**Kick-off: palletizing arm with vacuum gripper**

Integrators who fit out packing lines in food, feed and building-material factories buy their end-of-line machines from our catalogue. They want a floor-mounted, four-axis palletizing arm, supplied with a vacuum gripper for cartons and ready for their own bag and crate grippers. We plan to build 150 a year.

It has to:
- carry 210 kg at the tool flange, gripper included, and keep the tool level. The flange is ISO 9409-1-125-6-M10;
- with our gripper, carry cartons of 40 kg with sealed, smooth tops, or 25 kg in raw cardboard;
- fill two pallets of 1,200 × 1,000 mm, one on each side, to 1,800 mm above the floor, from a conveyor in front;
- turn through at least 270 degrees, and turn the carton through as much;
- place 400 cartons an hour and repeat within 2 mm, for 16,000 hours;
- stop mechanically if the turning drive runs away at full speed, load and reach (ISO 10218-1). The customer must be able to put the stop right on site with hand tools;
- stand on 1,100 mm square of floor, under a 3.6 m ceiling;
- weigh no more than 1,400 kg, for the customer's fork truck.

It gets 200 V three-phase at 6.5 kVA, and air at 0.5 MPa. Our standard control cabinet stands outside the safety fence. The halls are full of cardboard dust.

The list price is to be 48,000 dollars. That leaves no money for patterns or dies, and little for large special drives. We are steel fabricators with a machine shop. Our biggest mill takes work 2 m long, but only 600 mm high.

## Design

I start with the field. With each pallet's centre 1,750 mm from the turning axis, the centres of 600 × 300 mm cartons lie up to 350 mm nearer or farther and 450 mm to the side, so 1,400 to 2,150 mm out. To carry a carton 300 mm high over a finished layer at 1,800, the cups must rise to 2,100. I allow 2.5 m of reach, so that pallets can stand farther out. The payload is 2,060 N, and I expect the wrist to add 29 kg.

**A long reach from short slides**

An articulated arm with a motor at each joint has 2,060 × 2.5 = 5.2 kN m at its shoulder. A counterweight 450 mm behind it would weigh 1,170 kg, nearly the whole mass limit. Without one it needs two large reducers, which the price rules out. A mast with a sliding boom needs neither, but a boom drawn in by 1.5 m swings that much tail behind it.

I choose a pantograph on two ball-screw slides. The rear arm (1,410 mm) hangs on a vertical slide at A, the front arm (1,175) on a horizontal one at D, and both carry a forearm of 1,620. A 270 mm link closes the parallelogram. The wrist moves six times as far as D, and five times as far as A in the opposite sense. Strokes of 250 and 460 mm thus give 1,500 and 2,300 at the tool. A ratio of four would need 767 mm of lift and taller uprights. A ratio of eight would raise the payload's pull on the lift from 5 × 2,060 = 10.3 kN to 14.4, and magnify slide errors eightfold.

The ceiling limits the arms: upright over A, the elbow tops out near 1,630 + 1,410 + 85 = 3,125 mm. Their depth is limited too, because the two arms close to 173 mm between centre lines. At 170 deep they just pass.

Two rods and a plate at the elbow make two more parallelograms, which keep the wrist level without a motor. The payload hangs 130 mm ahead of the wrist pivot, and the front rod's lever is never under about 105 mm (the rear one's 101), so the rod takes 2,060 × 130 / 105 = 2.6 kN at rest. Braking at 5 m/s², with the load's centre 0.5 m under the pivot, adds 210 × 5 × 0.5 / 0.105 = 5 kN. A tube of 25.4 × 4.76 buckles at about 19 kN over 1,350 mm. At the wrist, a broken rod screw would let the load tip about the pivot. Held by the cheek alone, the screw would overhang by 27 mm, and 2.6 + 5 = 7.6 kN would bend it with 7.6 × 27 = 205 N m. So an ear milled from 51 mm plate stands on the cheek and holds the screw's outer end too, which leaves less than 60 N m.

**What each axis needs and gets**

- Lift: with arms and acceleration I estimate 17 kN. A 19.1 N m servo, an 80:22 belt and a 50 × 20 screw give 19.1 × 3.64 × 0.9 × 2π / 0.020 = 19.6 kN. Coupled directly, the motor would need 60 N m.
- Reach: the payload's weight does no work here. At 5 m/s², 239 kg asks for 239 × 5 × 6 = 7.2 kN, and the arms add to that. The same motor, a 44:22 belt and a 45 × 12 screw give 18 kN.
- Slew: I estimate 1,900 kg m² with full load at full reach. A 2 kW servo, a 64:22 belt and a 69:1 hollow cycloidal reducer give 1,028 N m rated and 3,083 peak, so 90 deg/s takes about a second. A crossed roller ring of 210 × 380 mm takes the overturning moment, about 7 kN m.
- Wrist: a 210 kg load 0.8 m square has 22 kg m². A 400 W servo through 81:1 gives 84 N m, so 3.8 rad/s².

**Arms and pivots without play**

Play of 0.1 mm at D shows as 0.6 mm at the wrist, so plain bushes are out. Each pivot has a 50 mm pin of 42CrMo4, two preloaded tapered roller bearings and lip seals against the dust. At D the pin itself turns in two double-row ball bearings in the carriage. A bush slides through one eye of the fork, so the screws clamp the bearings without bending the fork.

The rear and front arms are boxes of S355 plate, 7.9 mm at the sides and 4.8 at the webs. The rear arm is bent most where the link meets it: payload and wrist alone give 2,345 N × 1,175 mm = 2.8 kN m. The side plates alone, less their holes, have 61 cm³ there, so 45 MPa. Yield is far off, but over 16,000 × 400 = 6.4 million cartons the welds govern. Their fatigue, with the arms' own weight and acceleration, must be worked out before release.

**Stopping a runaway turn**

At 90 deg/s the turret holds ½ × 1,900 × 1.57² = 2.3 kJ, and a motor still pushing adds to it. Stopped by a rigid post within 10 mm, that means 230 kN. So the stop bends. It is a normalised S355 bar, 95 × 19 mm, standing 88 mm out of a slot in the top plate. Its plastic moment is 95.25 × 19.05² / 4 × 345 = 3.0 kN m, so one radian takes 3 kJ. On the way the motor's peak adds 3,083 × 0.074 / 0.279 = 0.8 kJ, so 3.1 in all, and by then the bar's top is down to about 56 mm, under the lug's lower edge at 65. So the bar must be thicker, in a wider slot. Pads on both faces deal with small bumps. One M6 screw keeps the bar in. With that and the rear bracket off, it draws out backwards.

**Plate, tube and a low mill**

With no patterns or dies at 150 a year, the structure is cut plate and tube, welded, then machined at its seats. S235 does for pedestal and frame. The pedestal is too tall for the mill, so its 51 mm top plate is machined separately and screwed on over ground shims. The frame comes apart for the same reason: deck, two 38 mm side frames and a bulkhead, joined by dowels and screws.

Motors, reducers, screws, guides, bearings, belts and vacuum units are bought. The gripper is slotted aluminium profile with ten stems, four of them with 70 mm cups.

Cables and air rise through a 45 mm bore in the slew axis. They twist 165 degrees over 750 mm, or 220 degrees a metre, and the cables are rated for 360. A conduit follows the rear rod to the forearm, and a hose loops on to the wrist.

Assembly goes upward: pedestal, reducer and ring, frame, rails, screws and motors, reach carriage, front arm and link, then the lift carriage with the rear arm already pinned to it, forearm, wrist, rods, braces and gripper. The tapered roller bearings are set in their hubs on the bench. In service the pivots are greased through nipples, and motor plates slide in slots to tension the belts.

**Against the brief**

- 210 kg: missed so far. A snapped lift belt would drop the load, and the rear rod's bolt is held on one side only; what both need is set out below. The rest is to be tested: the drives have the margins above, but one quarter turn at peak torque every 9 s averages 3,083 × √(2/9) = 1,450 N m, over the slew's rated 1,028. So full loads at full reach must turn more slowly.
- Flange: met, six M10 on 125 mm, with an 80 mm pilot. For customers' own grippers, an 8 mm air hose and 24 V at 1 A reach the wrist; whether they need more is to be asked. Level tool: met by geometry; sag under load is to be tested.
- Cartons: four cups at 0.8 bar hold 4 × π/4 × 64² × 0.08 = 1,030 N, which carries 40 kg at 3 m/s² with a factor of 1.5. For 25 kg of raw cardboard I count on 640 N. Both to be tested. Heavier cartons need more cups, and a top smaller than 580 × 280 mm doesn't cover all four.
- Pallets: met for reach. From 1,400 to 2,150 mm out, the cups work from 38 to 2,110 mm above the floor. That leaves only 10 mm over a finished layer at the inner edge, so the pallets must stand 30 mm farther out, where the cups rise about 100 mm higher; sag there is to be tested.
- Turning: met, 330 degrees at both axes.
- 400 an hour: to be tested. With 40 kg cartons 2.15 m out, 3 m/s² allows 68 deg/s and a quarter turn in about 2.2 s, so two leave 4.6 of the 9 s.
- 2 mm and 16,000 hours: to be tested. I estimate 22,000 hours for the lift screw's bearing at full load; the welds' fatigue is still to be worked out.
- Runaway stop: missed, 3.1 kJ against less than 3.0, since the lug passes over the bent bar. The thicker bar is to be proved by a drop test, and so is drawing it out bent with hand tools.
- Floor: met, 931 × 900 mm with the rear bracket. Ceiling: met, 3.13 m at the elbow and under 3.3 m at the wrist's hose.
- Mass: about 1,185 kg by estimate, to be weighed.
- Supply: the ejector is rated at the full 0.5 MPa, so the loss in its hose must be worked out. The motors are rated 10.4 kW together, over the 6.5 kVA, so the cycle's mean draw must be too, and then tested.
- Dust: to be tested. Pivots, ring and reducers are sealed, but screws, belts and the rods' ball ends run open, and need covers if they wear.
- Price: to be costed. Short slides, one motor type for two axes, and welded plate serve it.

Some weak spots stay open, and two of them can bring a load down. The links would collide in the corners of the slides' travel, and only the controller guards these. The gripper, turned along the arm, can meet the rear bracket in the innermost 60 mm beyond 147 degrees of slew, so that zone is barred too. Both need stops or safety-rated limits. The lift's brake holds through its belt. If that snaps, or is slackened for service, the screw runs back and the load falls, so the screw itself needs a spring-applied brake that catches and holds 210 kg with the belt off, and a sensor on the screw to trip it, since the motor's encoder can't see a snapped belt. The slew stop below and the rear arm above leave no room for this brake, so the screw must move back; how far, and what that asks of its housing, nut block and belt, is still to be worked out. The rear rod's bolt at the carriage takes 7.8 kN, more than the front rod's screw, but it overhangs by 41 mm and is held at one end only. If it broke, the load would tip about the wrist pivot, so it must be held on both sides of the rod's eye too; the room for that beside pivot A is still to be checked. Whether the rods' joints stay shut when 210 kg is braked at 5 m/s² is to be tested. That goes for the two screws in the elbow plate as well: they are held on one side only and overhang by 15.5 mm, so if their joints open, up to 7.8 × 15.5 = 121 N m bends them, and a break there would tip the load too. If they don't stay shut, these screws also need a second support. The wrist has no brake, and its stop is sized for motor torque, not for a full-speed crash with 210 kg. That brings ½ × 22 × 3.88² = 166 J, for which the stop must still be sized.

The model that follows has neither of these two cures yet, nor the thicker slew stop, and each holds up its release.

design.py (build123d, millimetres) builds the pieces and their assembly, and ends with product, the parts list, where each made piece names the folder of its shop programs. Its other words: bodies: what moves as one, the first standing still; joins: how the copies of a body hold; joints: a tree, each at 0 in the pose drawn; loops: pins that close a linkage; couples: gears, screws, belts and cables; cables: drawn only; order: each copy with the way it comes from, and how far; show: about six seconds of the product at work; stands: false if it is held, hung or bolted down; mounted: what a wall, door or bench holds; yearly: how many are made in a year; spec: the ratings, loads, sizes and flows of such a product; drives: what moves each axis; tools: tool points with their payload; unit: two parts of one bought reducer or screw. Part 1 of 5:

FILE: design.py
"""Four-axis pantograph palletizer, 210 kg, with a ten-stem vacuum gripper."""

import math
from functools import cache

from build123d import *


# Stock plate
T5, T6, T8, T13, T16, T19, T25, T32, T38, T51 = 4.76, 6.35, 7.94, 12.7, 15.88, 19.05, 25.4, 31.75, 38.1, 50.8
LEAD_IN = 0.8
EDGE_BREAK = 0.4  # cut edges that a hand meets are broken this much, or tumbled; they are drawn square
FIT = 0.05  # a spigot is this much under its bore
TIGHT = 0.04  # a bearing seat is this much under its outer ring (P7)
WELD_GAP = 0.1  # round a boss in its laser-cut hole
NIP = 0.3  # an outer ring stands this proud of its seat, so that the cap clamps it
FACED = 1  # taken off a seat after welding
SHIM = 3  # a fitting shim is ground to the gap that is measured at assembly

# Metric screws: pitch, clearance hole, counterbore, head diameter, key
METRIC = {4: (0.7, 4.5, 8, 7, 3), 5: (0.8, 5.5, 10, 8.5, 4), 6: (1, 6.6, 11, 10, 5), 8: (1.25, 9, 14.5, 13, 6), 10: (1.5, 11, 17.5, 16, 8),
          12: (1.75, 13.5, 20, 18, 10), 16: (2, 17.5, 26, 24, 14), 20: (2.5, 22, 33, 30, 17), 25: (1.5,), 32: (1.5,)}
DOWEL_D, DOWEL_L, DOWEL_TIGHT, DOWEL_SLIP = 10, 24, 9.98, 10.02
DOWEL_DEPTH = DOWEL_L / 2 + 2
SLOT_WASHERS = {10: (10.5, 28, 4), 12: (13, 35, 5)}  # DIN 6340: bore, diameter, thickness
JACK_L, JACK_HEAD = 30, 4  # M6 jack screws tension the belts

# Pedestal
FOOT, FOOT_CORNER, FOOT_HOLE = 900, 80, 200
ANCHORS = [(x, y) for x in (-280, 0, 280) for y in (-420, 420)] + [(-420, 0), (420, 0)]
LEVELLERS = [(x, y) for x in (-415, 415) for y in (-280, 280)]
PEDESTAL_TOP, TOP_HALF, TOP_CORNER = 1020, 329, 68
TOP_UNDER = PEDESTAL_TOP - T51
POST_SHIM, POST_SCREW = 76, 22  # the top plate is machined by itself, and screwed over ground shims onto plugs in the posts
PLUG_T, PLUG_R, PLUG_BEVEL = T32 - FACED, 6, 5  # the weld lies in the bevel, outside the shim
POST_TOP = TOP_UNDER - SHIM
POST, POST_WALL, POST_R, POST_AT, POST_LENGTH = 101.6, T6, 9.5, 258, POST_TOP - T19
POST_MID = T19 + POST_LENGTH / 2
TIE_H, TIE_W, TIE_WALL, TIE_R, TIE_FACE = 152.4, 50.8, T6, 9.5, 326.5
TIE_MID = TIE_FACE - TIE_W / 2
TIE_HALF = TIE_MID - POST / math.sqrt(2)
TIE_Z = (T19 + TIE_H / 2, 396, POST_TOP - TIE_H / 2)
MULLION = TIE_Z[2] - TIE_Z[1] - TIE_H
COVER_T, COVER_H, COVER_FLANGE, COVER_R = 1.52, 945, 45, 2
COVER_HALF = 2 * POST_AT + POST / math.sqrt(2) - TIE_FACE
COVER_SCREW_ACROSS, COVER_SCREW_ROWS, TIE_SCREW = 22, (-415, 0, 415), 16
EYE_X, EYE_Z = 100, 995
BRACKET_LENGTH, BRACKET_SCREW = 220, 75
PANEL_X, PANEL_T, PANEL_W, PANEL_H, PANEL_FOOT, PANEL_R, PANEL_SCREW = -140, T6, 300, 345, 70, 8, (50, 130)  # connector panel
EARTH, FOOT_EARTH, LUG_T, LEAD_HOLE = (-50, 130), (-60, -150), 1.6, 13
LEAD_HOLES = ((130, 245), (-195, 205), (-195, -205))  # for the slew switches' leads
SOCKET_Y, SOCKET_Z = (-85, 0, 85), 230
SOCKET_HOLES = [(a * 130 / 2, b * 32 / 2) for a in (-1, 1) for b in (-1, 1)]  # bulkhead housing, size 24B
SOCKET_CUTOUT = (112, 36, 3)
BACK_BOX, BACK_BOX_Z, BACK_BOX_T, BACK_BOX_R, BACK_BOX_GAP = (236, 230, 108), 222, 2.28, 2.5, 0.5  # inside width, height and depth; it shuts the connectors' backs in
BACK_BOX_FLANGE, BACK_BOX_SCREWS, EARTH_OUTLET = 31, (274, 170), -75
CABLE_ENTRY, CABLE_ENTRY_OUT, CABLE_ENTRY_ROW, CABLE_ENTRY_PITCH = (147, 58, 17), 60, 8, 15  # split frame, size 24B, in the box's roof

# Slew joint, inside
RING_D, RING_BORE, RING_Z, RING_TOP = 420, 305, PEDESTAL_TOP - 5, 1052
RIM_PCD, RIM_SCREWS, RIM_START = 400, 20, 9
SLEW_PLAY = 0.3  # the slewing ring floats in its seat until the hub has centred it on the reducer
SLEW_OD, SLEW_RACE, SLEW_ID, SLEW_H, SLEW_Z, SLEW_STEP = 380, 297, 210, 40, 1044, 4  # crossed roller ring RU 297
OUTER_PCD, INNER_PCD, RING_SCREWS, RING_START, REDUCER_SCREWS = 350, 240, 16, 11.25, 12
RING_PORT, RING_NIPPLE_Z = 163, 1032  # radius of the slewing ring's grease port, and height of its nipple
TABLE_Z, SKIRT_Z, SKIRT_BORE, DECK_Z = SLEW_Z + SLEW_H + SLEW_STEP, 1062, 384, 1110
TABLE_SEAT, TABLE_TOP = SLEW_RACE - 8, DECK_Z + FACED  # the turntable bears on the inner ring alone
TAIL_PCD, TAIL_SCREWS = 360, (135, 165, 195, 225)  # they hold the deck's tail down on the turntable against the lift screw's pull
REDUCER_PILOT, REDUCER_FLANGE, REDUCER_FLANGE_T, REDUCER_PCD, REDUCER_H = 190, 250, 14, 222, 73
OUTPUT_D, OUTPUT_Z, OUTPUT_PCD, OUTPUT_PILOT, INPUT_D, INPUT_BORE, INPUT_KEY = 150, RING_Z + 27, 120, 80, 70, 54, 12
INPUT_BEARING, INPUT_SEAL, OUTPUT_SEAL, TUBE_SEAL = (80, 110, 16), (80, 100, 10), (OUTPUT_D, 170, 12), (50, 65, 8)  # bore, diameter, width
INPUT_COVER_D, INPUT_COVER_T, INPUT_COVER_PCD, INPUT_SPIGOT, INPUT_SPIGOT_H, INPUT_PORT, INPUT_O_RING = 186, 26, 168, 140, 4, 62, (150, 2)
HUB_SPIGOT, TUBE_D, TUBE_BORE, TUBE_GRIP, TUBE_LENGTH, TUBE_LEAD_IN = 90, TUBE_SEAL[0], 44.8, 30, 225, 3
HUB_SLOT_L, HUB_SLOT_DEPTH = 12, 10.3  # a radial slot in the hub takes the reducer's dowel
TUBE_SEAL_Z = RING_Z + 10 - TUBE_SEAL[2]
CABLE_GRIP_L = 20
BUNDLE = {"lift power": (15, -2, 12), "lift encoder": (9, -13, 7), "reach power": (8, 13, 12), "reach encoder": (-4, 15.5, 7),
          "sensors": (-2, -15, 8), "wrist": (0, 0, 12), "air": (-14, 3, 8), "earth": (-13, -10, 4)}  # x, y and diameter in the slew axis
CABLE_D = {**{name: way[2] for name, way in BUNDLE.items()}, "slew power": 10, "slew encoder": 7, "slew switch": 5, "left sensor": 5, "right sensor": 5, "valve": 5}
CABLE_ROWS = (("lift power", "reach power", "earth", "lift encoder", "sensors", "reach encoder", "wrist"),
              ("slew power", "right sensor", "slew switch", "left sensor", "slew encoder", "air"))  # in the cable entry
SLEW_BELT_Z = 904  # top of the reducer's pulley
PILLAR_D, PILLARS = 25, [(x, y) for x in (-228, -128) for y in (-78, 78)]
STOP_R, STOP_L, STOP_H, STOP_ANGLE = 279, 95.25, 88, 170  # the slew's stop: radius, radial length, height, and where the lug meets it
STOP_T, STOP_FOOT, STOP_SCREW = T19, 44, 17  # it bends in a crash: its thickness, its depth in the top plate, and its screw from its middle
STOP_SLOT = (19.5, 106, 9)  # width, length and corner radius; the slot opens to the rear, behind the bracket
STOP_PAD, STOP_PAD_BASE, STOP_PAD_SCREWS = (90, 28, 22), (56, 4), (30, 44)  # block buffer; height and thickness of its base; its screws, across and down
SWITCH_BLOCKS = ((45, 290), (148, 260), (-148, 260))  # azimuth and radius: the limit switch, then two sensors
SWITCH_BLOCK_H = (T32, T38, T38)
SLEW_DOGS, SLEW_DOG_Z = (214, 236), 1074

# Toothed belts, HTD 8M
BELT_PITCH, PITCH_LINE, GROOVE_D, GROOVE_DEPTH, TIP_R, BELT_T = 8, 0.686, 5.2, 3.4, 0.8, 2.6
MOTOR_TEETH, LIFT_TEETH, REACH_TEETH, SLEW_TEETH = 22, 80, 44, 64
LIFT_BELT, REACH_BELT, SLEW_BELT = 1304, 632, 720
WIDE_BELT, NARROW_BELT, BELT_MARGIN, PULLEY_FLANGE, PULLEY_RIM = 25, 15, 3.5, 2.5, 4
PULLEY_L, PULLEY_HUB, WASHER_D, WASHER_T = WIDE_BELT + 2 * BELT_MARGIN, 50, 42, 4
COLLAR, KEY_POCKET, MOTOR_KEY = 30, 26, 22  # the slide motors' pulleys are keyed in a collar
LOCKNUTS = {35: (52, 11, 1.5), 40: (58, 13, 1.5), 70: (92, 14, 2)}  # KMK 7, 8 and 14: diameter, width, pitch


def pulley_radius(teeth):
    return teeth * BELT_PITCH / (2 * math.pi) - PITCH_LINE


def centres(length, teeth):
    """Centre distance of a belt of that length from a motor pulley to one of so many teeth."""
    b = 2 * length - BELT_PITCH * (teeth + MOTOR_TEETH)
    return (b + math.sqrt(b * b - 8 * (BELT_PITCH * (teeth - MOTOR_TEETH) / math.pi) ** 2)) / 8


# Servo motors: square, body, encoder diameter, length, pilot, bolt circle, screw, flange, shaft, shaft length, key
SLIDE_MOTOR = (176, 160, 90, 207, 114.3, 200, 12, 18, 35, 70, 10)
SLEW_MOTOR = (100, 159, 80, 206, 95, 115, 8, 10, 19, 55, 6)
WRIST_MOTOR = (60, 85, 54, 112, 50, 70, 5, 7, 14, 30, 5)
SLEW_MOTOR_X = -centres(SLEW_BELT, SLEW_TEETH)
SLEW_MOTOR_Z = SLEW_BELT_Z - 0.5 - SLEW_MOTOR[9]
PILLAR_L = TOP_UNDER - SLEW_MOTOR_Z - T13
SLOT_TRAVEL, SLEW_PLATE = 12, (146, 196)

# Slewing frame
DECK_TOP, DECK_X, DECK_HALF, TAIL_X, TAIL_HALF = DECK_Z + T25, (-235, 330), 234, -416, 146
DECK_EARTH = (-85, -35)
DECK_EYES = [(x, s * y) for x, y in ((300, 150), (-255, 112)) for s in (-1, 1)]
FRAME_OUT = 224
FRAME_IN, RAIL_Y = FRAME_OUT - T38, FRAME_OUT - T38 / 2
UPRIGHT_X, UPRIGHT_TOP = (-220, -152), 2010
BEAM_Z, LEG_X, NOSE_X, NOSE_Z, FRAME_R = (1432, 1486), (240, 316), 402, 1372, 10
FRAME_FOOT, FEET, FOOT_SCREW = DECK_TOP - FACED, (sum(UPRIGHT_X) / 2, sum(LEG_X) / 2), 20  # each foot has two screws from below, and the right ones a locating pin
RAIL_SHOULDER = 4  # the right side frame's rails lie against it; the left ones are set parallel to them
GUSSET_X, GUSSET_Z, GUSSET_CUT, GUSSET_Y = -75, 1240, 35, 221
BRACE_TOP, BRACE_FOOT, BRACE_W, BRACE_GAP = (-182, 1938), (358, 1464), 76, 18
RAIL_STOP_X, RAIL_STOP_SCREWS = -248, (-183, -165)
RISER_L, RISER_H, MOTOR_RISER_H, RISER_SCREW = 76.2, 53, 72, 20
RISER_TOP = DECK_TOP + RISER_H
HOUSING_RISERS = [(-367, s * 126, 0) for s in (-1, 1)] + [(-184, s * 150, 0) for s in (-1, 1)]  # x, y, angle
SHELF_RISERS = [(-70, -170, 0), (210, -145, 90), (210, -55, 90)]
HOUSING_X, HOUSING_HALF, HOUSING_WING = (-408, -222, -146), 140, 168
LEDGE, HOUSING_SHIM_W = (63.5, T51, 38), 30  # the screw housing's wings pull up against a ledge on each upright
SHELF_X, SHELF_Y, SHELF_JACK_Y = (-125, 238), (-195, -8), -145
BULKHEAD_X, BULKHEAD_Z = -10, (1392, 1484, 1510)
BULKHEAD_SCREWS, BULKHEAD_DOWELS = ((0, 1445), (18, 1471)), ((0, 1471), (18, 1445))  # sunk in the beams and painted over
FRONT_TIE_Z, FRONT_TIE_SCREWS = (1374, 1484), (1392, 1432)
BEAM_PLUGS = [(x + s * 12, 1474) for x in (-79, 165) for s in (-1, 1)]  # two pairs of screws in the left beam

# Linear guides, size 35
RAIL_W, RAIL_H, RAIL_PITCH, RAIL_WAIST = 34, 26, 80, 3
LIFT_RAIL, LIFT_RAIL_END, REACH_RAIL, REACH_RAIL_END, REACH_RAIL_X = 840, 20, 540, 30, -120
BLOCK_W, BLOCK_L, BLOCK_H, BLOCK_HOLES = 70, 135, 44, (72, 50)
LIFT_BLOCKS, REACH_BLOCKS, CARRIAGE_HALF = 169, 139, 240
CARRIAGE_T, LAND = T25, T32 - T25  # a land stands between a carriage's block seats
LAND_Y = (BLOCK_W / 2 - RAIL_Y, RAIL_Y - BLOCK_W / 2 - 1)  # the right blocks lie against it

# Ball screws: diameter, lead, nut body, nut length, flange, flats, flange thickness, bolt circle
LIFT_SCREW = (50, 20, 75, 145, 110, 85, 18, 93)
REACH_SCREW = (45, 12, 70, 76, 104, 80, 16, 87)
NUT_HOLES = (-30, 0, 30, 150, 180, 210)
LIFT_X, LIFT_TOP, REACH_Z, MOTOR_Y = -335, 1907, 1450, 97
LIFT_THRUST, REACH_THRUST = (40, 100, 46, 84), (35, 72, 30, 62)  # journal, outer ring, width, and bore of the lips that hold it
THRUST_SLIP = 0.01  # each ball screw's fixed bearing slides into its seat (H6) and keeps its own preload; the cap clamps it
LIFT_CAP, REACH_CAP, CAP_T = (146, 124, 8), (112, 93, 6), 10  # diameter, bolt circle, screws
STEADY, STEADY_SLIP, STEADY_FLOAT, STEADY_COLLAR = (25, 52, 15), 0.02, 2, 5  # bearing 6205; its outer ring floats in the front tie
CIRCLIP, CIRCLIP_GROOVE, CIRCLIP_END = (23.9, 30, 1.2), 1.3, 4  # DIN 471 for 25
LIFT_KEY, REACH_KEY, KEY_SEAT = (8, 12, 32), (8, 10, 40), 5  # DIN 6885 A
HOUSING_TOP, BULKHEAD_FRONT, SHELF_TOP = RISER_TOP + T51, BULKHEAD_X + T38, DECK_TOP + MOTOR_RISER_H + T16
LIFT_MOTOR_X = LIFT_X + math.sqrt(centres(LIFT_BELT, LIFT_TEETH) ** 2 - MOTOR_Y ** 2)
REACH_MOTOR_Z = REACH_Z - math.sqrt(centres(REACH_BELT, REACH_TEETH) ** 2 - MOTOR_Y ** 2)
LIFT_PULLEY_Z = SHELF_TOP - SLIDE_MOTOR[9] - 0.5
REACH_PULLEY_X = BULKHEAD_X - SLIDE_MOTOR[9] - 0.5 + WIDE_BELT - NARROW_BELT
LIFT_PULLEY_L = HOUSING_TOP + NIP - LIFT_THRUST[2] - LIFT_PULLEY_Z
REACH_PULLEY_L = BULKHEAD_FRONT + NIP - REACH_THRUST[2] - REACH_PULLEY_X
REACH_PLATE_Y, REACH_PLATE_Z, REACH_PLATE_TOP = (100, 146), (1410, 1452), 1477
REACH_PLATE_SCREWS = [(y, z) for y in REACH_PLATE_Y for z in REACH_PLATE_Z]
JACK_BLOCK_X, JACK_BLOCK_Y, JACK_BLOCK_SCREWS = (-27, 27), sum(REACH_PLATE_Y) / 2, (0, 18)  # on the bulkhead's shoulder, over the reach motor's plate
REACH_JACK_X = BULKHEAD_X - T16 / 2
LIFT_RANGE, REACH_RANGE, TURN_RANGE = (-325, 135), (-77, 173), (-165, 165)

# Switches and buffers
SWITCH, SWITCH_HOLES, SWITCH_ROLLER, SWITCH_LANE, SENSOR_T = (50, 40, 17), 12, 65, 22, 12
DOG_D, DOG_H, REACH_DOG = 24, 13, (-78, 156)  # they press the switches
LIFT_TRIP, REACH_TRIP, BUFFER_GAP = 11, 14, 6  # a switch opens about 3 beyond the range, before the buffer is met
BUFFER_D, BUFFER_H, LIFT_BUFFER, REACH_BUFFER = 30, 20, (-277, 80), (75, 1468)
HARNESS_BOX, HARNESS_AT, SENSOR_BOX, SENSOR_BOX_Z = (100, 66, 60), (-115, 1345), (110, 38, 40), 1290

# Pantograph
RATIO, AB, CE, ARM_ANGLE, FOREARM_ANGLE = 6, 235, 270, 48, 20.5 - 90
AC, CF, DE, EF = RATIO * AB, RATIO * CE, (RATIO - 1) * AB, (RATIO - 1) * CE


def toward(point, length, angle):
    return point[0] + length * math.cos(math.radians(angle)), point[1] + length * math.sin(math.radians(angle))


def shifted(point, by):
    return point[0] + by[0], point[1] + by[1]


D = (105, 1650)
E = toward(D, DE, ARM_ANGLE)
B = toward(D, -CE, FOREARM_ANGLE)
A = toward(B, -AB, ARM_ANGLE)
C = toward(A, AC, ARM_ANGLE)
F = toward(C, CF, FOREARM_ANGLE)
REAR_LEVER, FRONT_LEVER = (-122, 112), (125, 133)

# Carriages
LIFT_Z, LIFT_FACE, LIFT_NOTCH, LIFT_BAND = 1707, UPRIGHT_X[0] - BLOCK_H, (146, 130), (-96, 63)
LIFT_NUT_Z, LIFT_NUT_H, LIFT_NUT_HALF, LIFT_NUT_BACK, NUT_EAR, NUT_EAR_T, NUT_ROWS = 1620, 127, 56, 50, 120, 20, 30
NUT_SCREWS = [(a * y, b * NUT_ROWS) for y in (75, 103) for a in (-1, 1) for b in (-1, 1)]
LIFT_BACK, LUG_X = LIFT_FACE - CARRIAGE_T, LIFT_FACE + LAND
LIFT_NUT_AXIS = LIFT_BACK - LIFT_X
LUG_HALF, LUG_H, LUG_UNDER, LUG_BAND, LUG_NOTCH, LUG_SCREWS = 168, 110, 115, 60, 120, (148, 90)
LUG_ROOT = (-100, 46)  # the arms reach down past the lower screws, since the load pulls their lower edges off the plate
LUG_REACH = A[0] - LUG_X - T19
FINGER_L, FINGER_Y, FINGER_Z, FINGER_SCREW = 62, 145, -45, 13  # the load drives the carriage up to two stops
TOP_STOP_L, TOP_STOP_X, TOP_STOP_Z = 58, -200, A[1] + FINGER_Z + T51 / 2 + LIFT_RANGE[1] + BUFFER_GAP + BUFFER_H
REACH_FACE, REACH_NOTCH = BEAM_Z[1] + BLOCK_H, (-60, 125)
REACH_NUT_X, REACH_NUT_HALF, REACH_NUT_WING = 46, 47, 94
REACH_NUT_MID, REACH_NUT_SCREWS = REACH_NUT_X + T51 / 2, [(x, s * y) for x in (-13, 13) for y in (52, 78) for s in (-1, 1)]
NUT_KEY, NUT_KEY_PLAY = (12, 20, 70), 2  # DIN 6885 A; it lies across the thrust, and the carriage's longer pocket lets the block find its screw sideways
NUT_KEY_SEAT = (NUT_KEY[0] - SHIM) / 2
REACH_NUT_TOP = REACH_FACE - LAND - SHIM - REACH_Z
BRACKET_OUT, BRACKET_H, BRACKET_RELIEF = 171.4, D[1] - REACH_FACE - CARRIAGE_T, (50, 5)
BRACKET_Y, BRACKET_X, BRACKET_SCREWS, BRACKET_DOWELS = BRACKET_OUT - T32 / 2, (-118, 112), (-102, 63, 99), (-61, 81)
EAR_SCREWS, BRACKET_PLUG = ((-68, 28), (-92, -14)), (33, -52)
EAR_DOWELS = ((-98, -44), (-48, 46))

# Pivot set, inside
PIN_D, PIN_PLAY, BOSS_D, HUB_HALF, HUB_BORE, FORK_IN = 50, 0.03, 100, 70, 72, 72
PIVOT_OD, PIVOT_W, PIVOT_SEAT, SEAL_W, SEAL_D = 80, 20, 30, 8, 60
FORK_OUT, CUP_Y = FORK_IN + T32, HUB_HALF - PIVOT_SEAT
CONE_Y, BUSH_OUT = CUP_Y + PIVOT_W, FORK_OUT + 1  # a bush slides through each fork's right eye and clamps the bearings to its left one
SLEEVE_BAND, GREASE_HOLE = 40, 22
PIN_CAP_D, PIN_CAP_T, PIN_CAP_SPIGOT, PIN_CAP_SINK = 70, 9, 18, 4
PIN_RECESS, PIN_RECESS_DEPTH = 40, PIN_CAP_SPIGOT + 1
DOUBLE_W, DOUBLE_SEAT = 23, 20
DOUBLE_Y = BRACKET_OUT - DOUBLE_SEAT
LONG_OUT = DOUBLE_Y + DOUBLE_W

# Arms
ARM_R, ARM_TAIL_R, ARM_HALF, ARM_FLARE, ARM_BEND_R = 85, 66, 70, 16, 20
JOGGLES, WEB_ENDS, TOP_WEB_END, DIAPHRAGM_INSET = (230, 290, 845, 905), (200, 935), 1330, 8
TOP_WEB_START, TOP_WEB_BEND_R = 70, 12  # the rear arm's top web runs on past B, and its welds end near A, where the arm is bent little
TAIL_TAPER = math.degrees(math.asin((ARM_R - ARM_TAIL_R) / AB))
LINK_HALF, LINK_Y = 38, 40
FOREARM_HALF, FOREARM_T, FOREARM_TAIL_R, FOREARM_NOSE_R, FOREARM_HEEL = 65, T5, 70, 60, CF + 35
FOREARM_FRONT, FOREARM_BEND_R = ((38, 58), (190, 138), (1510, 94), (CF + 22, 55)), 12
CONDUIT_ENTRY, ENTRY_ANGLE, HOSE_EXIT, DRAIN = (470, 92), -57, 1400, (18, 34)
FOREARM_EARTH = (HOSE_EXIT - 55, 34)  # along the forearm and to its left

# Levelling rods
ELBOW_R, ELBOW_TIP_R, RETAINER_D, RETAINER_T, RETAINER_PCD = 72, 27, 112, 9, 96
ELBOW_RECESS, ELBOW_RECESS_AT = (80, 20, 2), (5, 72)
BALL_W, EYE_D, EYE_W, EYE_LENGTH, ROD_WASHER = 21, 42, 15, 66, 5
ROD_Y = BRACKET_OUT - T25 - ROD_WASHER - BALL_W / 2
ROD_D, ROD_WALL, BUSH_D, BUSH_L, BUSH_SPIGOT, ROD_START = 25.4, T5, 25, 42, 12, 42
CLIPS, CLIP_OFFSET, CONDUIT_D = (350, 790), (38, 28), 28
GLAND, LOOP_GLAND, GLAND_THREAD, GLAND_L = (32, 24, 40, 36), (25, 19, 32, 31), 9, 26  # thread, bore, flats, body
ELBOW_BEND, ELBOW_MOUTH, HOSE_D, HOSE_BEND = 33, 45, CONDUIT_D, 3 * CONDUIT_D
HOSE_CORES = {"wrist": 4.2, "air": -6.2}  # side by side in the conduits' bore of 23
HOSE_BOW = ((145, 335), (300, 320), (300, 165))  # about pivot F; long enough for the forearm lying level

# Wrist
WRIST_X, CHEEK_FRONT, CHEEK_R, CHEEK_UNDER, WRIST_BASE_X = 130, 155, 54, -63, (56, 222)
CHEEK_HOLE = (70, -20)
WRIST_EAR_SCREWS, WRIST_EAR_R = ((93, 78), (135, 78)), (17, 18)  # about pivot F; radius round its foot's screws, and round the rod's
CHEEK_SEAM, SEAM_W, SEAM_DEPTH = ((10, 112), (165, 52)), 2, 1  # across the right cheek, under its lever
WRIST_BASE_T, WRIST_FRONT = T25 - FACED, WRIST_BASE_X[1] - WRIST_X
WRIST_PILOT, WRIST_FLANGE, WRIST_PCD, WRIST_CASE_H, WRIST_OUTPUT_D, WRIST_OUTPUT_H, WRIST_OUTPUT_PCD = 124, 145, 135, 42, 105, 55, 60
WRIST_O_RING, MOTOR_O_RING, MOTOR_GROOVE, WRIST_PORT, WRIST_EARTH = (121, 2), (54, 1.5), (2, 1.1), 50, (-50, 50)
TOOL_D, TOOL_H, TOOL_PCD, TOOL_PILOT, TOOL_PILOT_H = 160, 24, 125, 80, 8  # ISO 9409-1-125-6-M10
CENTRING_D = 70  # the centring ring's seat in the gripper plate
STOP_PIN, STOP_PIN_HOLE, STOP_PIN_DEPTH, STOP_PIN_Z = (16, 80), 15.98, 35, 14  # it stands out of the flange's rim and meets the wrist's stop at 166 degrees
WRIST_STOP_HALF, TONGUE_W, WRIST_STOP_SCREW, WRIST_BUFFER, WRIST_SENSOR = 56, 14, 44, (20, 8, 6, 6), (32, -12)
TONGUE_Z = STOP_PIN_Z - TOOL_H - WRIST_OUTPUT_H
WRIST_BOX, WRIST_BOX_X, WRIST_BOX_LUG, LOOP_GLAND_Z = (90, 50, 55), 194, -12, 23
TERMINALS, TERMINALS_AT = (34, 16, 20), (19, 0)  # the strip on the wrist box's floor, beside the air hose
GEAR_SLIP, GEAR_WEB, GEAR_SCREW = 0.02, 5, 5  # the input gear slips onto the motor's keyed shaft, and a screw draws it against the shoulder
TOOL = (F[0] + WRIST_X, F[1] + CHEEK_UNDER - WRIST_OUTPUT_H - TOOL_H)

# Gripper: aluminium profile 30 x 60, slot 8; one section throughout
PROFILE_W, PROFILE_H, SLOT_MOUTH, SLOT_LIP, SLOT_W, SLOT_DEPTH = 30, 60, 8.2, 2.2, 16.5, 9
PROFILE_SEAT = 13.5  # screw heads go through the slot's lips and bear on the core
CORES = (-PROFILE_H / 4, PROFILE_H / 4)
GRIPPER_W, GRIPPER_L, GRIPPER_PLATE_L, CROSS_BARS = 300, 800, 590, (-340, -130, 130, 340)
GRIPPER_RAIL_X, GRIPPER_END_Y = (GRIPPER_W - PROFILE_W) / 2, (GRIPPER_L - PROFILE_W) / 2
BEAM_L, BEAM_MITRE, ROW_X, STEM_PITCH, STEM_L = 1120, 35, 105, 255, 110
STEMS = [k * STEM_PITCH for k in range(-2, 3)]
PAD, PAD_PORT, CUP_D, CUP_H = (44, 85, 45), 30, 70, 56
PAD_SEAT, LIMITER_D, LIMITER_FLANGE = 10, 11, (14, 1.5)  # steel sleeves take the screws' preload
INSERT_D, INSERT_L = 11, 12  # brass threads M10
EJECTOR, VALVE, FILTER = (100, 60, 56), (80, 70, 56), (70, 60, 56)
EJECTOR_AT, VALVE_AT, FILTER_AT, PROBES = (0, 255), (20, -190), (-65, -255), ((-55, 200), (55, -280))
GUARD, BOX_LUG, PROBE_H, PROBE_PLUG = (75, 105), 9, 55, (20, 47)  # the probes have angled plugs, so that the forearm clears their leads
STOP_GUARD, STOP_GUARD_WALL, STOP_GUARD_H, STOP_GUARD_SCREWS = 273.05, 9.525, 36, (60, 120, 240, 300)  # a ring of tube keeps the hoses out of the wrist's stop
LOOP_D, LOOP_CORES = 21, {"air": -3.2, "valve": 5}  # the sleeve that loops from the wrist to the gripper
LOOP_CLAMP, LOOP_CLAMP_SCREW, LOOP_CLAMP_AT = (50, 30, 38), 16.5, (175, -55)  # DIN 3015 size 3; radius and azimuth
LOOP_BOW = ((380, 0, -55), (255, -35, -55))  # where the loop hangs before the gripper

UP, DOWN = (Align.CENTER, Align.CENTER, Align.MIN), (Align.CENTER, Align.CENTER, Align.MAX)
X, Y, Z = Vector(1, 0, 0), Vector(0, 1, 0), Vector(0, 0, 1)
SIDES = (-1, 1)


# Features

def at(x, y, z, way=Z, along=None):
    """A place whose z points that way, and whose x runs along."""
    return Location(Plane((x, y, z), x_dir=along or (Y if abs(way.X) > 0.9 else X - way * way.X), z_dir=way))


def circle(diameter, count, z=0.0, start=0.0, way=Z):
    """Places on a bolt circle."""
    return [at(*toward((0, 0), diameter / 2, start + 360 * k / count), z, way) for k in range(count)]


def outline(*corners, plane=Plane.XY):
    """A polygon; a third number rounds that corner."""
    with BuildSketch(plane) as sketch:
        Polygon(*[c[:2] for c in corners], align=None)
        for x, y, radius in (c for c in corners if len(c) > 2):
            fillet(sketch.vertices().sort_by_distance((x, y, 0))[0], radius)
    return sketch.sketch


def half_section(*corners):
    """The (radius, z) outline of a turned piece; a third number chamfers that corner."""
    with BuildSketch(Plane.XZ) as sketch:
        Polygon(*[c[:2] for c in corners], align=None)
        for r, z, size in (c for c in corners if len(c) > 2):
            chamfer(sketch.vertices().sort_by_distance((r, z, 0))[0], size)
    return sketch.sketch


def wrapped(*discs):
    """The outline of a string drawn anticlockwise round discs (x, y, radius)."""
    pairs = list(zip(discs, discs[1:] + discs[:1]))
    normals = [math.degrees(math.atan2(b[1] - a[1], b[0] - a[0]) - math.acos((a[2] - b[2]) / math.dist(a[:2], b[:2]))) for a, b in pairs]
    with BuildSketch() as sketch:
        with BuildLine():
            for k, (a, b) in enumerate(pairs):
                CenterArc(a[:2], a[2], normals[k - 1], (normals[k] - normals[k - 1]) % 360)
                Line(toward(a, a[2], normals[k]), toward(b, b[2], normals[k]))
        make_face()
    return sketch.sketch


def folded(path, thickness, radius, plane):
    """The section of a bent sheet whose one face follows the path and whose metal lies to the left of it."""
    heads = [math.degrees(math.atan2(b[1] - a[1], b[0] - a[0])) for a, b in zip(path, path[1:])]
    near, far = [], []
    for point, before, after in zip(path, heads[:1] + heads, heads + heads[-1:]):
        turn = after - before
        radii = () if not turn else (radius + thickness, radius) if turn > 0 else (radius, radius + thickness)
        near.append((*point, *radii[:1]))
        far.append((*toward(point, thickness / math.cos(math.radians(turn / 2)), before + turn / 2 + 90), *radii[1:]))
    return outline(*near, *far[::-1], plane=plane)


def hole(*corners):
    """Cuts the (radius, z) outline of a hole at the current places."""
    with BuildPart(mode=Mode.PRIVATE) as room:
        revolve(half_section((0, 0), *corners), Axis.Z)
    add(room.part, mode=Mode.SUBTRACT)


def drilled(diameter, depth):
    Cylinder(diameter / 2, depth, align=DOWN, mode=Mode.SUBTRACT)


def clearance(size, depth):
    drilled(METRIC[size][1], depth)


def counterbored(size, depth):
    clearance(size, depth)
    drilled(METRIC[size][2], size + 1)


def tapped(size, depth, through=False):
    """A blind thread has three pitches of core hole and the drill's point beyond it."""
    if through:
        return drilled(size, depth)
    core, floor = (size - METRIC[size][0]) / 2, depth + 3 * METRIC[size][0]
    hole((size / 2, 0), (size / 2, -depth), (core, -depth), (core, -floor), (0, -floor - 0.6 * core))


def dowel_hole(diameter):
    drilling(diameter, DOWEL_DEPTH)


def drilling(diameter, depth):
    hole((diameter / 2, 0), (diameter / 2, -depth), (0, -depth - 0.3 * diameter))


def grease_way(length):
    """Thread M6 for a nipple or plug, and the drilling that runs on from it."""
    hole((3, 0), (3, -10), (2.5, -10), (2.5, -length), (0, -length - 1.5))


def seat(diameter, depth):
    """A bore with a lead-in."""
    hole((diameter / 2 + LEAD_IN, 0), (diameter / 2, -LEAD_IN), (diameter / 2, -depth), (0, -depth))


def sleeve(outer, bore, length, edge=0.5):
    revolve(half_section((bore / 2, 0, edge), (outer / 2, 0, edge), (outer / 2, length, edge), (bore / 2, length, edge)), Axis.Z)


def tube_section(width, height, wall, radius, plane=Plane.XY):
    with BuildSketch(plane) as sketch:
        RectangleRounded(width, height, radius)
        RectangleRounded(width - 2 * wall, height - 2 * wall, radius - wall, mode=Mode.SUBTRACT)
    return sketch.sketch


def mirrored(*corners):
    """Corners of the right half of an outline, and then those of the left."""
    return [*corners, *[(-x, *rest) for x, *rest in corners[::-1]]]


def octagon(half, corner):
    return mirrored((half - corner, -half), (half, corner - half), (half, half - corner), (half - corner, half))


def motor_screws(motor, z=0.0, way=Z):
    return circle(motor[5], 4, z, 45, way)


def post_screws(z):
    return [post * Pos(0, s * POST_SCREW, z) for post in POSTS for s in SIDES]


def foot_screws():
    return [x + s * FOOT_SCREW for x in FEET for s in SIDES]


def table_screws(z, sunk):
    """Every fourth screw of the inner ring is sunk in the turntable, and holds it until the deck is on."""
    return [place for k, place in enumerate(circle(INNER_PCD, RING_SCREWS, z, RING_START)) if (k % 4 == 0) == sunk]


def tail_screws(z):
    return [at(*toward((0, 0), TAIL_PCD / 2, angle), z) for angle in TAIL_SCREWS]


def output_screws(z):
    return circle(OUTPUT_PCD, 8, z, 22.5)


def cap_screws(cap, z=0.0):
    return circle(*cap[1:], z)


def rail_holes(length, end):
    return list(range(end, length, RAIL_PITCH))


def riser_screws(risers):
    return [toward((x, y), s * RISER_SCREW, angle) for x, y, angle in risers for s in SIDES]


def block_holes(spacing):
    """(along the rails, across them) of the sixteen screws of a carriage."""
    return [(a * spacing / 2 + b * BLOCK_HOLES[0] / 2, c * RAIL_Y + d * BLOCK_HOLES[1] / 2) for a in SIDES for b in SIDES for c in SIDES for d in SIDES]


def nut_holes(screw, z, way=Z):
    return [at(*toward((0, 0), screw[7] / 2, angle), z, way) for angle in NUT_HOLES]


POSTS = [Rot(0, 0, 90 * k) * Pos(POST_AT, POST_AT) * Rot(0, 0, 45) for k in range(4)]
LIFT_SWITCHES = [LIFT_Z + end + s * LIFT_TRIP for end, s in zip(LIFT_RANGE, SIDES)]
REACH_SWITCHES = [D[0] + REACH_DOG[0] + end + s * REACH_TRIP for end, s in zip(REACH_RANGE, SIDES)]
LIFT_SWITCH_X, REACH_SWITCH_Z = LIFT_FACE + 2 + SWITCH_ROLLER, REACH_FACE - LAND - DOG_H - 2 - SWITCH_ROLLER


def back_box_screws(z):
    return [Pos(a * BACK_BOX_SCREWS[0] / 2, b * BACK_BOX_SCREWS[1] / 2, z) for a in SIDES for b in SIDES]


def cable_way(name):
    """A cable's place in the cable entry."""
    row, s = next((row, s) for row, s in zip(CABLE_ROWS, SIDES) if name in row)
    return (row.index(name) - (len(row) - 1) / 2) * CABLE_ENTRY_PITCH, s * CABLE_ENTRY_ROW


BOX_ROOF = at(0, BACK_BOX[1] / 2 + BACK_BOX_T, CABLE_ENTRY_OUT, Y)
BOX_FLOOR = at(EARTH_OUTLET, -BACK_BOX[1] / 2 - BACK_BOX_T, CABLE_ENTRY_OUT, -Y)


def box_lugs(size):
    return [s * (size[0] / 2 + BOX_LUG) for s in SIDES]


# Pedestal

@cache
def make_foot_plate():
    with BuildPart() as plate:
        extrude(outline(*octagon(FOOT / 2, FOOT_CORNER)), T19)
        with Locations((0, 0, T19)):
            drilled(FOOT_HOLE, T19)
            with Locations(*ANCHORS):
                clearance(20, T19)
            with Locations(*LEVELLERS):
                tapped(20, T19, through=True)
            with Locations(*[(PANEL_X - PANEL_SCREW[0], s * PANEL_SCREW[1]) for s in SIDES]):
                tapped(8, T19, through=True)
            with Locations(FOOT_EARTH):
                tapped(6, 10)
    return plate.part


@cache
def make_post():
    with BuildPart() as post:
        extrude(tube_section(POST, POST, POST_WALL, POST_R), POST_LENGTH / 2, both=True)
        with Locations(*[at(POST / 2, s * COVER_SCREW_ACROSS, z, X) for s in SIDES for z in COVER_SCREW_ROWS]):
            tapped(6, POST_WALL, through=True)
    return post.part


@cache
def make_post_plug():
    side = POST - 2 * (POST_WALL + WELD_GAP)
    with BuildPart() as plug:
        with BuildSketch():
            RectangleRounded(side, side, PLUG_R)
        extrude(amount=-PLUG_T)
        chamfer(plug.faces().sort_by(Axis.Z)[-1].edges(), PLUG_BEVEL)
        with GridLocations(0, 2 * POST_SCREW, 1, 2):
            tapped(16, PLUG_T, through=True)
    return plug.part


@cache
def make_post_shim():
    """Each is ground to the gap that is measured at its post, so that the top plate lies on all four before it is screwed down."""
    with BuildPart() as shim:
        with BuildSketch():
            RectangleRounded(POST_SHIM, POST_SHIM, 3)
        extrude(amount=-SHIM)
        with GridLocations(0, 2 * POST_SCREW, 1, 2):
            clearance(16, SHIM)
    return shim.part


def make_tie(cover_screw):
    """Runs along y between two posts, mitred at both ends."""
    with BuildPart() as tie:
        extrude(tube_section(TIE_W, TIE_H, TIE_WALL, TIE_R, Plane.XZ), TIE_HALF + TIE_W, both=True)
        plan = outline((-TIE_W, TIE_W - TIE_HALF), (TIE_W, -TIE_HALF - TIE_W), (TIE_W, TIE_HALF + TIE_W), (-TIE_W, TIE_HALF - TIE_W))
        extrude(plan, TIE_H, both=True, mode=Mode.INTERSECT)
        if cover_screw:
            with Locations(at(TIE_W / 2, 0, TIE_SCREW, X)):
                tapped(6, TIE_WALL, through=True)
    return tie.part


@cache
def make_rear_tie():
    return make_tie(cover_screw=False)


@cache
def make_cover_tie():
    return make_tie(cover_screw=True)


@cache
def make_mullion():
    with BuildPart() as mullion:
        extrude(tube_section(TIE_W, TIE_H, TIE_WALL, TIE_R), MULLION)
    return mullion.part


def stop_slot(overrun=0.0):
    """In the top plate, from so far behind its rear edge."""
    width, length, radius = STOP_SLOT
    rear, end = -TOP_HALF - overrun, length - TOP_HALF
    return outline((rear, -width / 2), (end, -width / 2, radius), (end, width / 2, radius), (rear, width / 2))


@cache
def make_top_plate():
    with BuildPart() as plate:
        extrude(outline(*octagon(TOP_HALF, TOP_CORNER)), -T51)
        extrude(stop_slot(), -STOP_FOOT, mode=Mode.SUBTRACT)
        chamfer([edge for edge in plate.edges().group_by(Axis.Z)[-1] if edge.center().X < 0 and abs(edge.center().Y) < STOP_SLOT[0]], LEAD_IN)
        with Locations((STOP_SCREW - STOP_R, 0, -STOP_FOOT)):
            clearance(6, T51 - STOP_FOOT)
        seat(RING_D, PEDESTAL_TOP - RING_Z)
        with Locations((0, 0, RING_Z - PEDESTAL_TOP)):
            seat(REDUCER_PILOT, T51)
            with Locations(*circle(OUTER_PCD, RING_SCREWS, start=RING_START)):
                tapped(12, 28)
            with Locations(*circle(RIM_PCD, RIM_SCREWS, start=RIM_START)):
                tapped(8, 16)
            with Locations(*circle(REDUCER_PCD, REDUCER_SCREWS)):
                tapped(10, 20)
        with Locations(*post_screws(0)):
            counterbored(16, T51)
        with Locations(*LEAD_HOLES):
            drilled(LEAD_HOLE, T51)
        with Locations(*[at(x, y, -T51, -Z) for x, y in PILLARS]):
            tapped(10, 20)
        with Locations(*[at(a * EYE_X, b * TOP_HALF, EYE_Z - PEDESTAL_TOP, Y * b) for a in SIDES for b in SIDES]):
            tapped(16, 28)  # for lifting eyes
        with Locations(*[at(-TOP_HALF, s * BRACKET_SCREW, -T51 / 2, -X) for s in SIDES]):
            tapped(12, 26)
    return plate.part


def cover_screws():
    """On the cover's outer face: one in each tie, three in each flange."""
    places = [at(0, z - POST_MID + s * TIE_SCREW, COVER_T) for z, s in zip(TIE_Z[::2], SIDES)]
    for s in SIDES:
        flange = Pos(s * POST_AT, 0, POST_AT - TIE_FACE) * Rot(0, s * 45, 0)
        places += [flange * Pos(-s * COVER_SCREW_ACROSS, y, POST / 2 + COVER_T) for y in COVER_SCREW_ROWS]
    return places


@cache
def make_cover():
    tip = toward((COVER_HALF, 0), COVER_FLANGE, -45)
    with BuildPart() as cover:
        extrude(folded([(-tip[0], tip[1]), (-COVER_HALF, 0), (COVER_HALF, 0), tip], COVER_T, COVER_R, Plane.XZ), COVER_H / 2, both=True)
        with Locations(*cover_screws()):
            clearance(6, COVER_T)
    return cover.part


@cache
def make_rear_bracket():
    with BuildPart() as bracket:
        extrude(tube_section(TIE_H, TIE_W, TIE_WALL, TIE_R, Plane.XZ), BRACKET_LENGTH / 2, both=True)
        with Locations(*[at(-TIE_H / 2, s * BRACKET_SCREW, 0, -X) for s in SIDES]):
            clearance(12, TIE_WALL)  # for the key
        with Locations(*[at(TIE_H / 2, s * BRACKET_SCREW, 0, X) for s in SIDES]):
            clearance(12, TIE_WALL)
    return bracket.part


@cache
def make_connector_panel():
    with BuildPart() as panel:
        extrude(folded([(-PANEL_FOOT, 0), (0, 0), (0, PANEL_H)], PANEL_T, PANEL_R, Plane.XZ), PANEL_W / 2, both=True)
        with Locations(*[(-PANEL_SCREW[0], s * PANEL_SCREW[1], PANEL_T) for s in SIDES]):
            clearance(8, PANEL_T)
        with BuildSketch(Plane.YZ):
            with Locations(*[(y, SOCKET_Z) for y in SOCKET_Y]):
                RectangleRounded(*SOCKET_CUTOUT, rotation=90)
        extrude(amount=-PANEL_T, mode=Mode.SUBTRACT)
        with Locations(*[at(-PANEL_T, y + across, SOCKET_Z + up, -X) for y in SOCKET_Y for up, across in SOCKET_HOLES]):
            tapped(4, PANEL_T, through=True)
        with Locations(at(0, *EARTH, X), *[at(0, 0, BACK_BOX_Z, X) * place for place in back_box_screws(0)]):
            tapped(6, PANEL_T, through=True)
    return panel.part

@cache
def make_back_box():
    """A folded pan; z = 0 lies on the connector panel, and y is up. Roof and floor lap over the sides' edges."""
    side, roof, depth, rim = BACK_BOX[0] / 2, BACK_BOX[1] / 2, BACK_BOX[2], BACK_BOX[0] / 2 + BACK_BOX_FLANGE
    across = folded([(-rim, 0), (-side, 0), (-side, depth), (side, depth), (side, 0), (rim, 0)], BACK_BOX_T, BACK_BOX_R, Plane.XZ)
    upright = folded([(-roof, BACK_BOX_GAP), (-roof, depth), (roof, depth), (roof, BACK_BOX_GAP)], BACK_BOX_T, BACK_BOX_R, Plane.YZ)
    with BuildPart() as box:
        extrude(across, roof - BACK_BOX_GAP, both=True)
        extrude(upright, side + BACK_BOX_T, both=True)
        split(bisect_by=Plane.XY.offset(depth - BACK_BOX_R), keep=Keep.BOTTOM)
        extrude(across, roof - BACK_BOX_R, both=True)
        extrude(upright, side - BACK_BOX_R, both=True)
        with Locations(*back_box_screws(BACK_BOX_T)):
            clearance(6, BACK_BOX_T)
        with BuildSketch(Plane(BOX_ROOF)):
            RectangleRounded(*SOCKET_CUTOUT)
        extrude(amount=-BACK_BOX_T, mode=Mode.SUBTRACT)
        with Locations(BOX_ROOF), Locations(*SOCKET_HOLES):
            clearance(5, BACK_BOX_T)
        with Locations(BOX_FLOOR):
            drilled(LEAD_HOLE, BACK_BOX_T)
    return box.part


@cache
def make_slew_stop():
    """A replaceable crash stop of normalised bar, rated 3 kJ either way: it bends over the mouth of its slot, and keeps the lug. The slot takes the load;
    the screw only keeps it in. A bent one is drawn out to the rear once the bracket is off, and is never straightened."""
    with BuildPart() as stop:
        with Locations((0, 0, -STOP_FOOT)):
            Box(STOP_L, STOP_T, STOP_FOOT + STOP_H, align=UP)
        with Locations(*[at(s * STOP_PAD_SCREWS[0], STOP_T / 2, STOP_H - STOP_PAD_SCREWS[1], Y) for s in SIDES]):
            tapped(8, STOP_T, through=True)
        with Locations(at(STOP_SCREW, 0, -STOP_FOOT, -Z)):
            tapped(6, 12)
    return stop.part


def make_block(height):
    with BuildPart() as block:
        Box(64, T51, height, align=UP)
        with Locations(*[(0, s * SWITCH_HOLES, height) for s in SIDES]):
            tapped(5, 12)
    return block.part


@cache
def make_switch_block():
    return make_block(SWITCH_BLOCK_H[0])


@cache
def make_sensor_block():
    return make_block(SWITCH_BLOCK_H[1])


# Slew joint

@cache
def make_seat_ring():
    floor, top = SLEW_Z - RING_Z, RING_TOP - RING_Z
    with BuildPart() as ring:
        revolve(half_section((RING_BORE / 2, 0, LEAD_IN), ((RING_D - 2 * FIT) / 2, 0, LEAD_IN), ((RING_D - 2 * FIT) / 2, top, LEAD_IN),
                             ((SLEW_OD + SLEW_PLAY) / 2, top, LEAD_IN), ((SLEW_OD + SLEW_PLAY) / 2, floor), (RING_BORE / 2, floor, LEAD_IN)), Axis.Z)
        with Locations(*circle(OUTER_PCD, RING_SCREWS, floor, RING_START)):
            clearance(12, floor)
        with Locations(*circle(RIM_PCD, RIM_SCREWS, top, RIM_START)):
            clearance(8, top)
        with Locations((RING_PORT, 0, floor)):
            drilling(7, SLEW_Z - RING_NIPPLE_Z + 4)
        with Locations(at(RING_D / 2, 0, RING_NIPPLE_Z - RING_Z, X)):
            grease_way(RING_D / 2 - RING_PORT - 2)
    return ring.part


@cache
def make_turntable():
    under, top = TABLE_Z - SKIRT_Z, TABLE_TOP - SKIRT_Z
    seat_z, bore = under - SLEW_STEP, (SLEW_ID + SLEW_PLAY) / 2
    with BuildPart() as table:
        revolve(half_section((bore, seat_z, LEAD_IN), (TABLE_SEAT / 2, seat_z), (TABLE_SEAT / 2, under), (SKIRT_BORE / 2, under), (SKIRT_BORE / 2, 0, LEAD_IN),
                             (RING_D / 2, 0, LEAD_IN), (RING_D / 2, top, LEAD_IN), (bore, top, LEAD_IN)), Axis.Z)
        with Locations(*table_screws(top, sunk=False)):
            clearance(12, top - seat_z)
        with Locations(*table_screws(top, sunk=True)):
            counterbored(12, top - seat_z)
        with Locations(*tail_screws(top)):
            tapped(12, top - under, through=True)
        with Locations(*[Rot(0, 0, angle) * at(RING_D / 2, 0, SLEW_DOG_Z - SKIRT_Z, X) for angle in SLEW_DOGS]):
            tapped(6, (RING_D - SKIRT_BORE) / 2 + 1, through=True)
    return table.part


def hub_slot():
    """In the hub's underside. Its flanks fit the dowel; its length leaves the centring to the pilot."""
    with BuildSketch() as sketch:
        with Locations((-OUTPUT_PCD / 2, 0)):
            SlotOverall(HUB_SLOT_L, DOWEL_SLIP)
    return sketch.sketch


@cache
def make_output_hub():
    """Piloted on the reducer's output and clocked by its dowel, it centres the slewing ring and the deck."""
    top, pilot, spigot = TABLE_TOP - SHIM - OUTPUT_Z, (SLEW_ID - FIT) / 2, (HUB_SPIGOT - FIT) / 2
    with BuildPart() as hub:
        revolve(half_section((OUTPUT_PILOT / 2, 0, LEAD_IN), (OUTPUT_D / 2, 0, LEAD_IN), (OUTPUT_D / 2, 25), (pilot, 25, LEAD_IN), (pilot, top, LEAD_IN), (spigot, top),
                             (spigot, top + 18, LEAD_IN), (TUBE_BORE / 2, top + 18, 3), (TUBE_BORE / 2, TUBE_GRIP), (TUBE_D / 2, TUBE_GRIP), (TUBE_D / 2, 7, LEAD_IN),
                             (OUTPUT_PILOT / 2, 7)), Axis.Z)
        with Locations(*output_screws(top)):
            clearance(12, top)
        with Locations((OUTPUT_PCD / 2, 0, top)):
            dowel_hole(DOWEL_TIGHT)
        extrude(hub_slot(), HUB_SLOT_DEPTH, mode=Mode.SUBTRACT)
    return hub.part


@cache
def make_hub_shim():
    """Ground level with the turntable, so that the deck puts no thrust on the reducer."""
    with BuildPart() as shim:
        Cylinder(OUTPUT_D / 2, SHIM, align=DOWN)
        drilled(HUB_SPIGOT + 1, SHIM)
        with Locations(*output_screws(0)):
            clearance(12, SHIM)
        with Locations((OUTPUT_PCD / 2, 0)):
            drilled(DOWEL_D + 1, SHIM)
    return shim.part


@cache
def make_input_cover():
    """Shuts the reducer's grease room and takes the belt's pull. z = 0 lies on the case; a nipple fills at one side, a plug drains at the other."""
    rim, spigot, lip = INPUT_COVER_D / 2, (INPUT_SPIGOT - FIT) / 2, INPUT_SEAL[1] / 2 - 3
    bearing, seal = (INPUT_BEARING[1] - TIGHT) / 2, INPUT_SEAL[1] / 2
    floor, ceiling = INPUT_SPIGOT_H - INPUT_BEARING[2], INPUT_SEAL[2] - INPUT_COVER_T
    with BuildPart() as cover:
        revolve(half_section((seal, -INPUT_COVER_T, LEAD_IN), (rim, -INPUT_COVER_T, LEAD_IN), (rim, 0, LEAD_IN), (spigot, 0), (spigot, INPUT_SPIGOT_H, LEAD_IN),
                             (bearing, INPUT_SPIGOT_H, LEAD_IN), (bearing, floor), (lip + 3, floor), (lip + 3, floor - 1), (lip, floor - 1), (lip, ceiling), (seal, ceiling)), Axis.Z)
        with Locations(*circle(INPUT_COVER_PCD, 6)):
            clearance(8, INPUT_COVER_T)
        with Locations(*[(0, s * INPUT_PORT, INPUT_SPIGOT_H) for s in SIDES]):
            drilling(7, INPUT_SPIGOT_H + INPUT_COVER_T / 2 + 4)
        with Locations(*[at(0, s * rim, -INPUT_COVER_T / 2, Y * s) for s in SIDES]):
            grease_way(rim - INPUT_PORT - 2)
    return cover.part


@cache
def make_cable_tube():
    """Hardened where the seal's lip runs, and plunge-ground to Ra 0.4; its long lead-in spares the lip."""
    radius, press, end = TUBE_D / 2, TUBE_D / 2 + TIGHT, -TUBE_LENGTH
    with BuildPart() as tube:
        revolve(half_section((TUBE_BORE / 2, 0), (TUBE_BORE / 2, end, LEAD_IN), (radius - LEAD_IN, end), (radius, end + TUBE_LEAD_IN), (radius, -TUBE_GRIP - 2),
                             (press, -TUBE_GRIP - 2), (press, 0, LEAD_IN)), Axis.Z)
    return tube.part


@cache
def make_motor_pillar():
    with BuildPart() as pillar:
        sleeve(PILLAR_D, METRIC[10][1], PILLAR_L)
    return pillar.part


def motor_seat(motor, thickness):
    """Pilot bore and four threads, from the current place down."""
    seat(motor[4], thickness)
    with Locations(*motor_screws(motor)):
        tapped(motor[6], thickness, through=True)


def slots(places, size, angle, thickness):
    """Slots in which a motor plate slides to tension its belt."""
    with BuildSketch() as sketch:
        with Locations(*places):
            SlotCenterToCenter(SLOT_TRAVEL, METRIC[size][1], rotation=angle)
    extrude(sketch.sketch, -thickness, mode=Mode.SUBTRACT)


def jack_thread(depth):
    """From a motor plate's edge into a slot, where the jack screw's tip bears on the clamp screw's plain shank."""
    tapped(6, depth - SLOT_TRAVEL / 2, through=True)


@cache
def make_slew_motor_plate():
    places, rear = [(x - SLEW_MOTOR_X, y) for x, y in PILLARS], -SLEW_PLATE[0] / 2
    with BuildPart() as plate:
        with BuildSketch():
            RectangleRounded(*SLEW_PLATE, 12)
        extrude(amount=-T13)
        motor_seat(SLEW_MOTOR, T13)
        slots(places, 10, 0, T13)
        for x, y in places[:2]:
            with Locations(at(rear, y, -T13 / 2, -X)):
                jack_thread(x - rear)
    return plate.part


@cache
def make_pulley_washer():
    with BuildPart() as washer:
        sleeve(WASHER_D, METRIC[8][1], WASHER_T)
    return washer.part


# Slewing frame

@cache
def make_deck():
    (rear, front), half = DECK_X, DECK_HALF
    right = [(TAIL_X, -TAIL_HALF, 12), (rear, -TAIL_HALF, 12), (rear, -half, 6), (front, -half, 6)]
    with BuildPart() as deck:
        extrude(outline(*right, *[(x, -y, r) for x, y, r in right[::-1]]), T25)
        with Locations(at(0, 0, 0, -Z)):
            drilled(RING_D + 3, FACED)
        with Locations(*[at(x, s * RAIL_Y, 0, -Z) for x in foot_screws() for s in SIDES]):
            counterbored(12, T25)
        with Locations((0, 0, T25)):
            with Locations(*[(0, s * (FRAME_IN - 1 + half / 2)) for s in SIDES]):
                Box(2 * front, half, FACED, align=DOWN, mode=Mode.SUBTRACT)  # seats of the side frames
            with Locations(*[(x, -RAIL_Y, -FACED) for x in FEET]):
                dowel_hole(DOWEL_TIGHT)
            seat(HUB_SPIGOT, T25)
            with Locations(*table_screws(0, sunk=False), *tail_screws(0), *output_screws(0)):
                counterbored(12, T25)
            with Locations((OUTPUT_PCD / 2, 0)):
                drilled(DOWEL_SLIP, T25)
            with Locations(*DECK_EYES):
                tapped(12, T25, through=True)  # for lifting eyes
            with Locations(DECK_EARTH):
                tapped(6, 10)
            with Locations((LIFT_X, 0)):
                drilled(90, T25)  # the belt passes under the screw's end here
            with Locations((LIFT_MOTOR_X + 5, -MOTOR_Y - 5)):
                drilled(40, T25)  # and under the motor's pulley screw
    return deck.part


@cache
def make_stop_lug():
    """A wedge, whose faces lie flat on the buffers as they meet. It is welded under the deck with 8 mm fillets."""
    flank = [Vector(s * STOP_L / 2 - STOP_R, STOP_T / 2 + STOP_PAD[2]).rotate(Axis.Z, -STOP_ANGLE) for s in SIDES]
    with BuildPart() as lug:
        extrude(outline(*[(p.X - STOP_R, p.Y) for p in flank], *[(p.X - STOP_R, -p.Y) for p in flank[::-1]]), T25, dir=-Z)
    return lug.part


def frame_outline(seats=0.0, feet=0.0):
    """A side frame, with so much more on its rail seats and under its feet."""
    (rear, front), (under, top), (leg_rear, leg_front), foot = UPRIGHT_X, BEAM_Z, LEG_X, FRAME_FOOT - feet
    return outline((rear - seats, foot), (front, foot), (front, under, FRAME_R), (leg_rear, under, FRAME_R), (leg_rear, foot), (leg_front, foot), (leg_front, NOSE_Z, FRAME_R),
                   (NOSE_X, NOSE_Z), (NOSE_X, top + seats), (front, top + seats, FRAME_R), (front, UPRIGHT_TOP), (rear - seats, UPRIGHT_TOP))
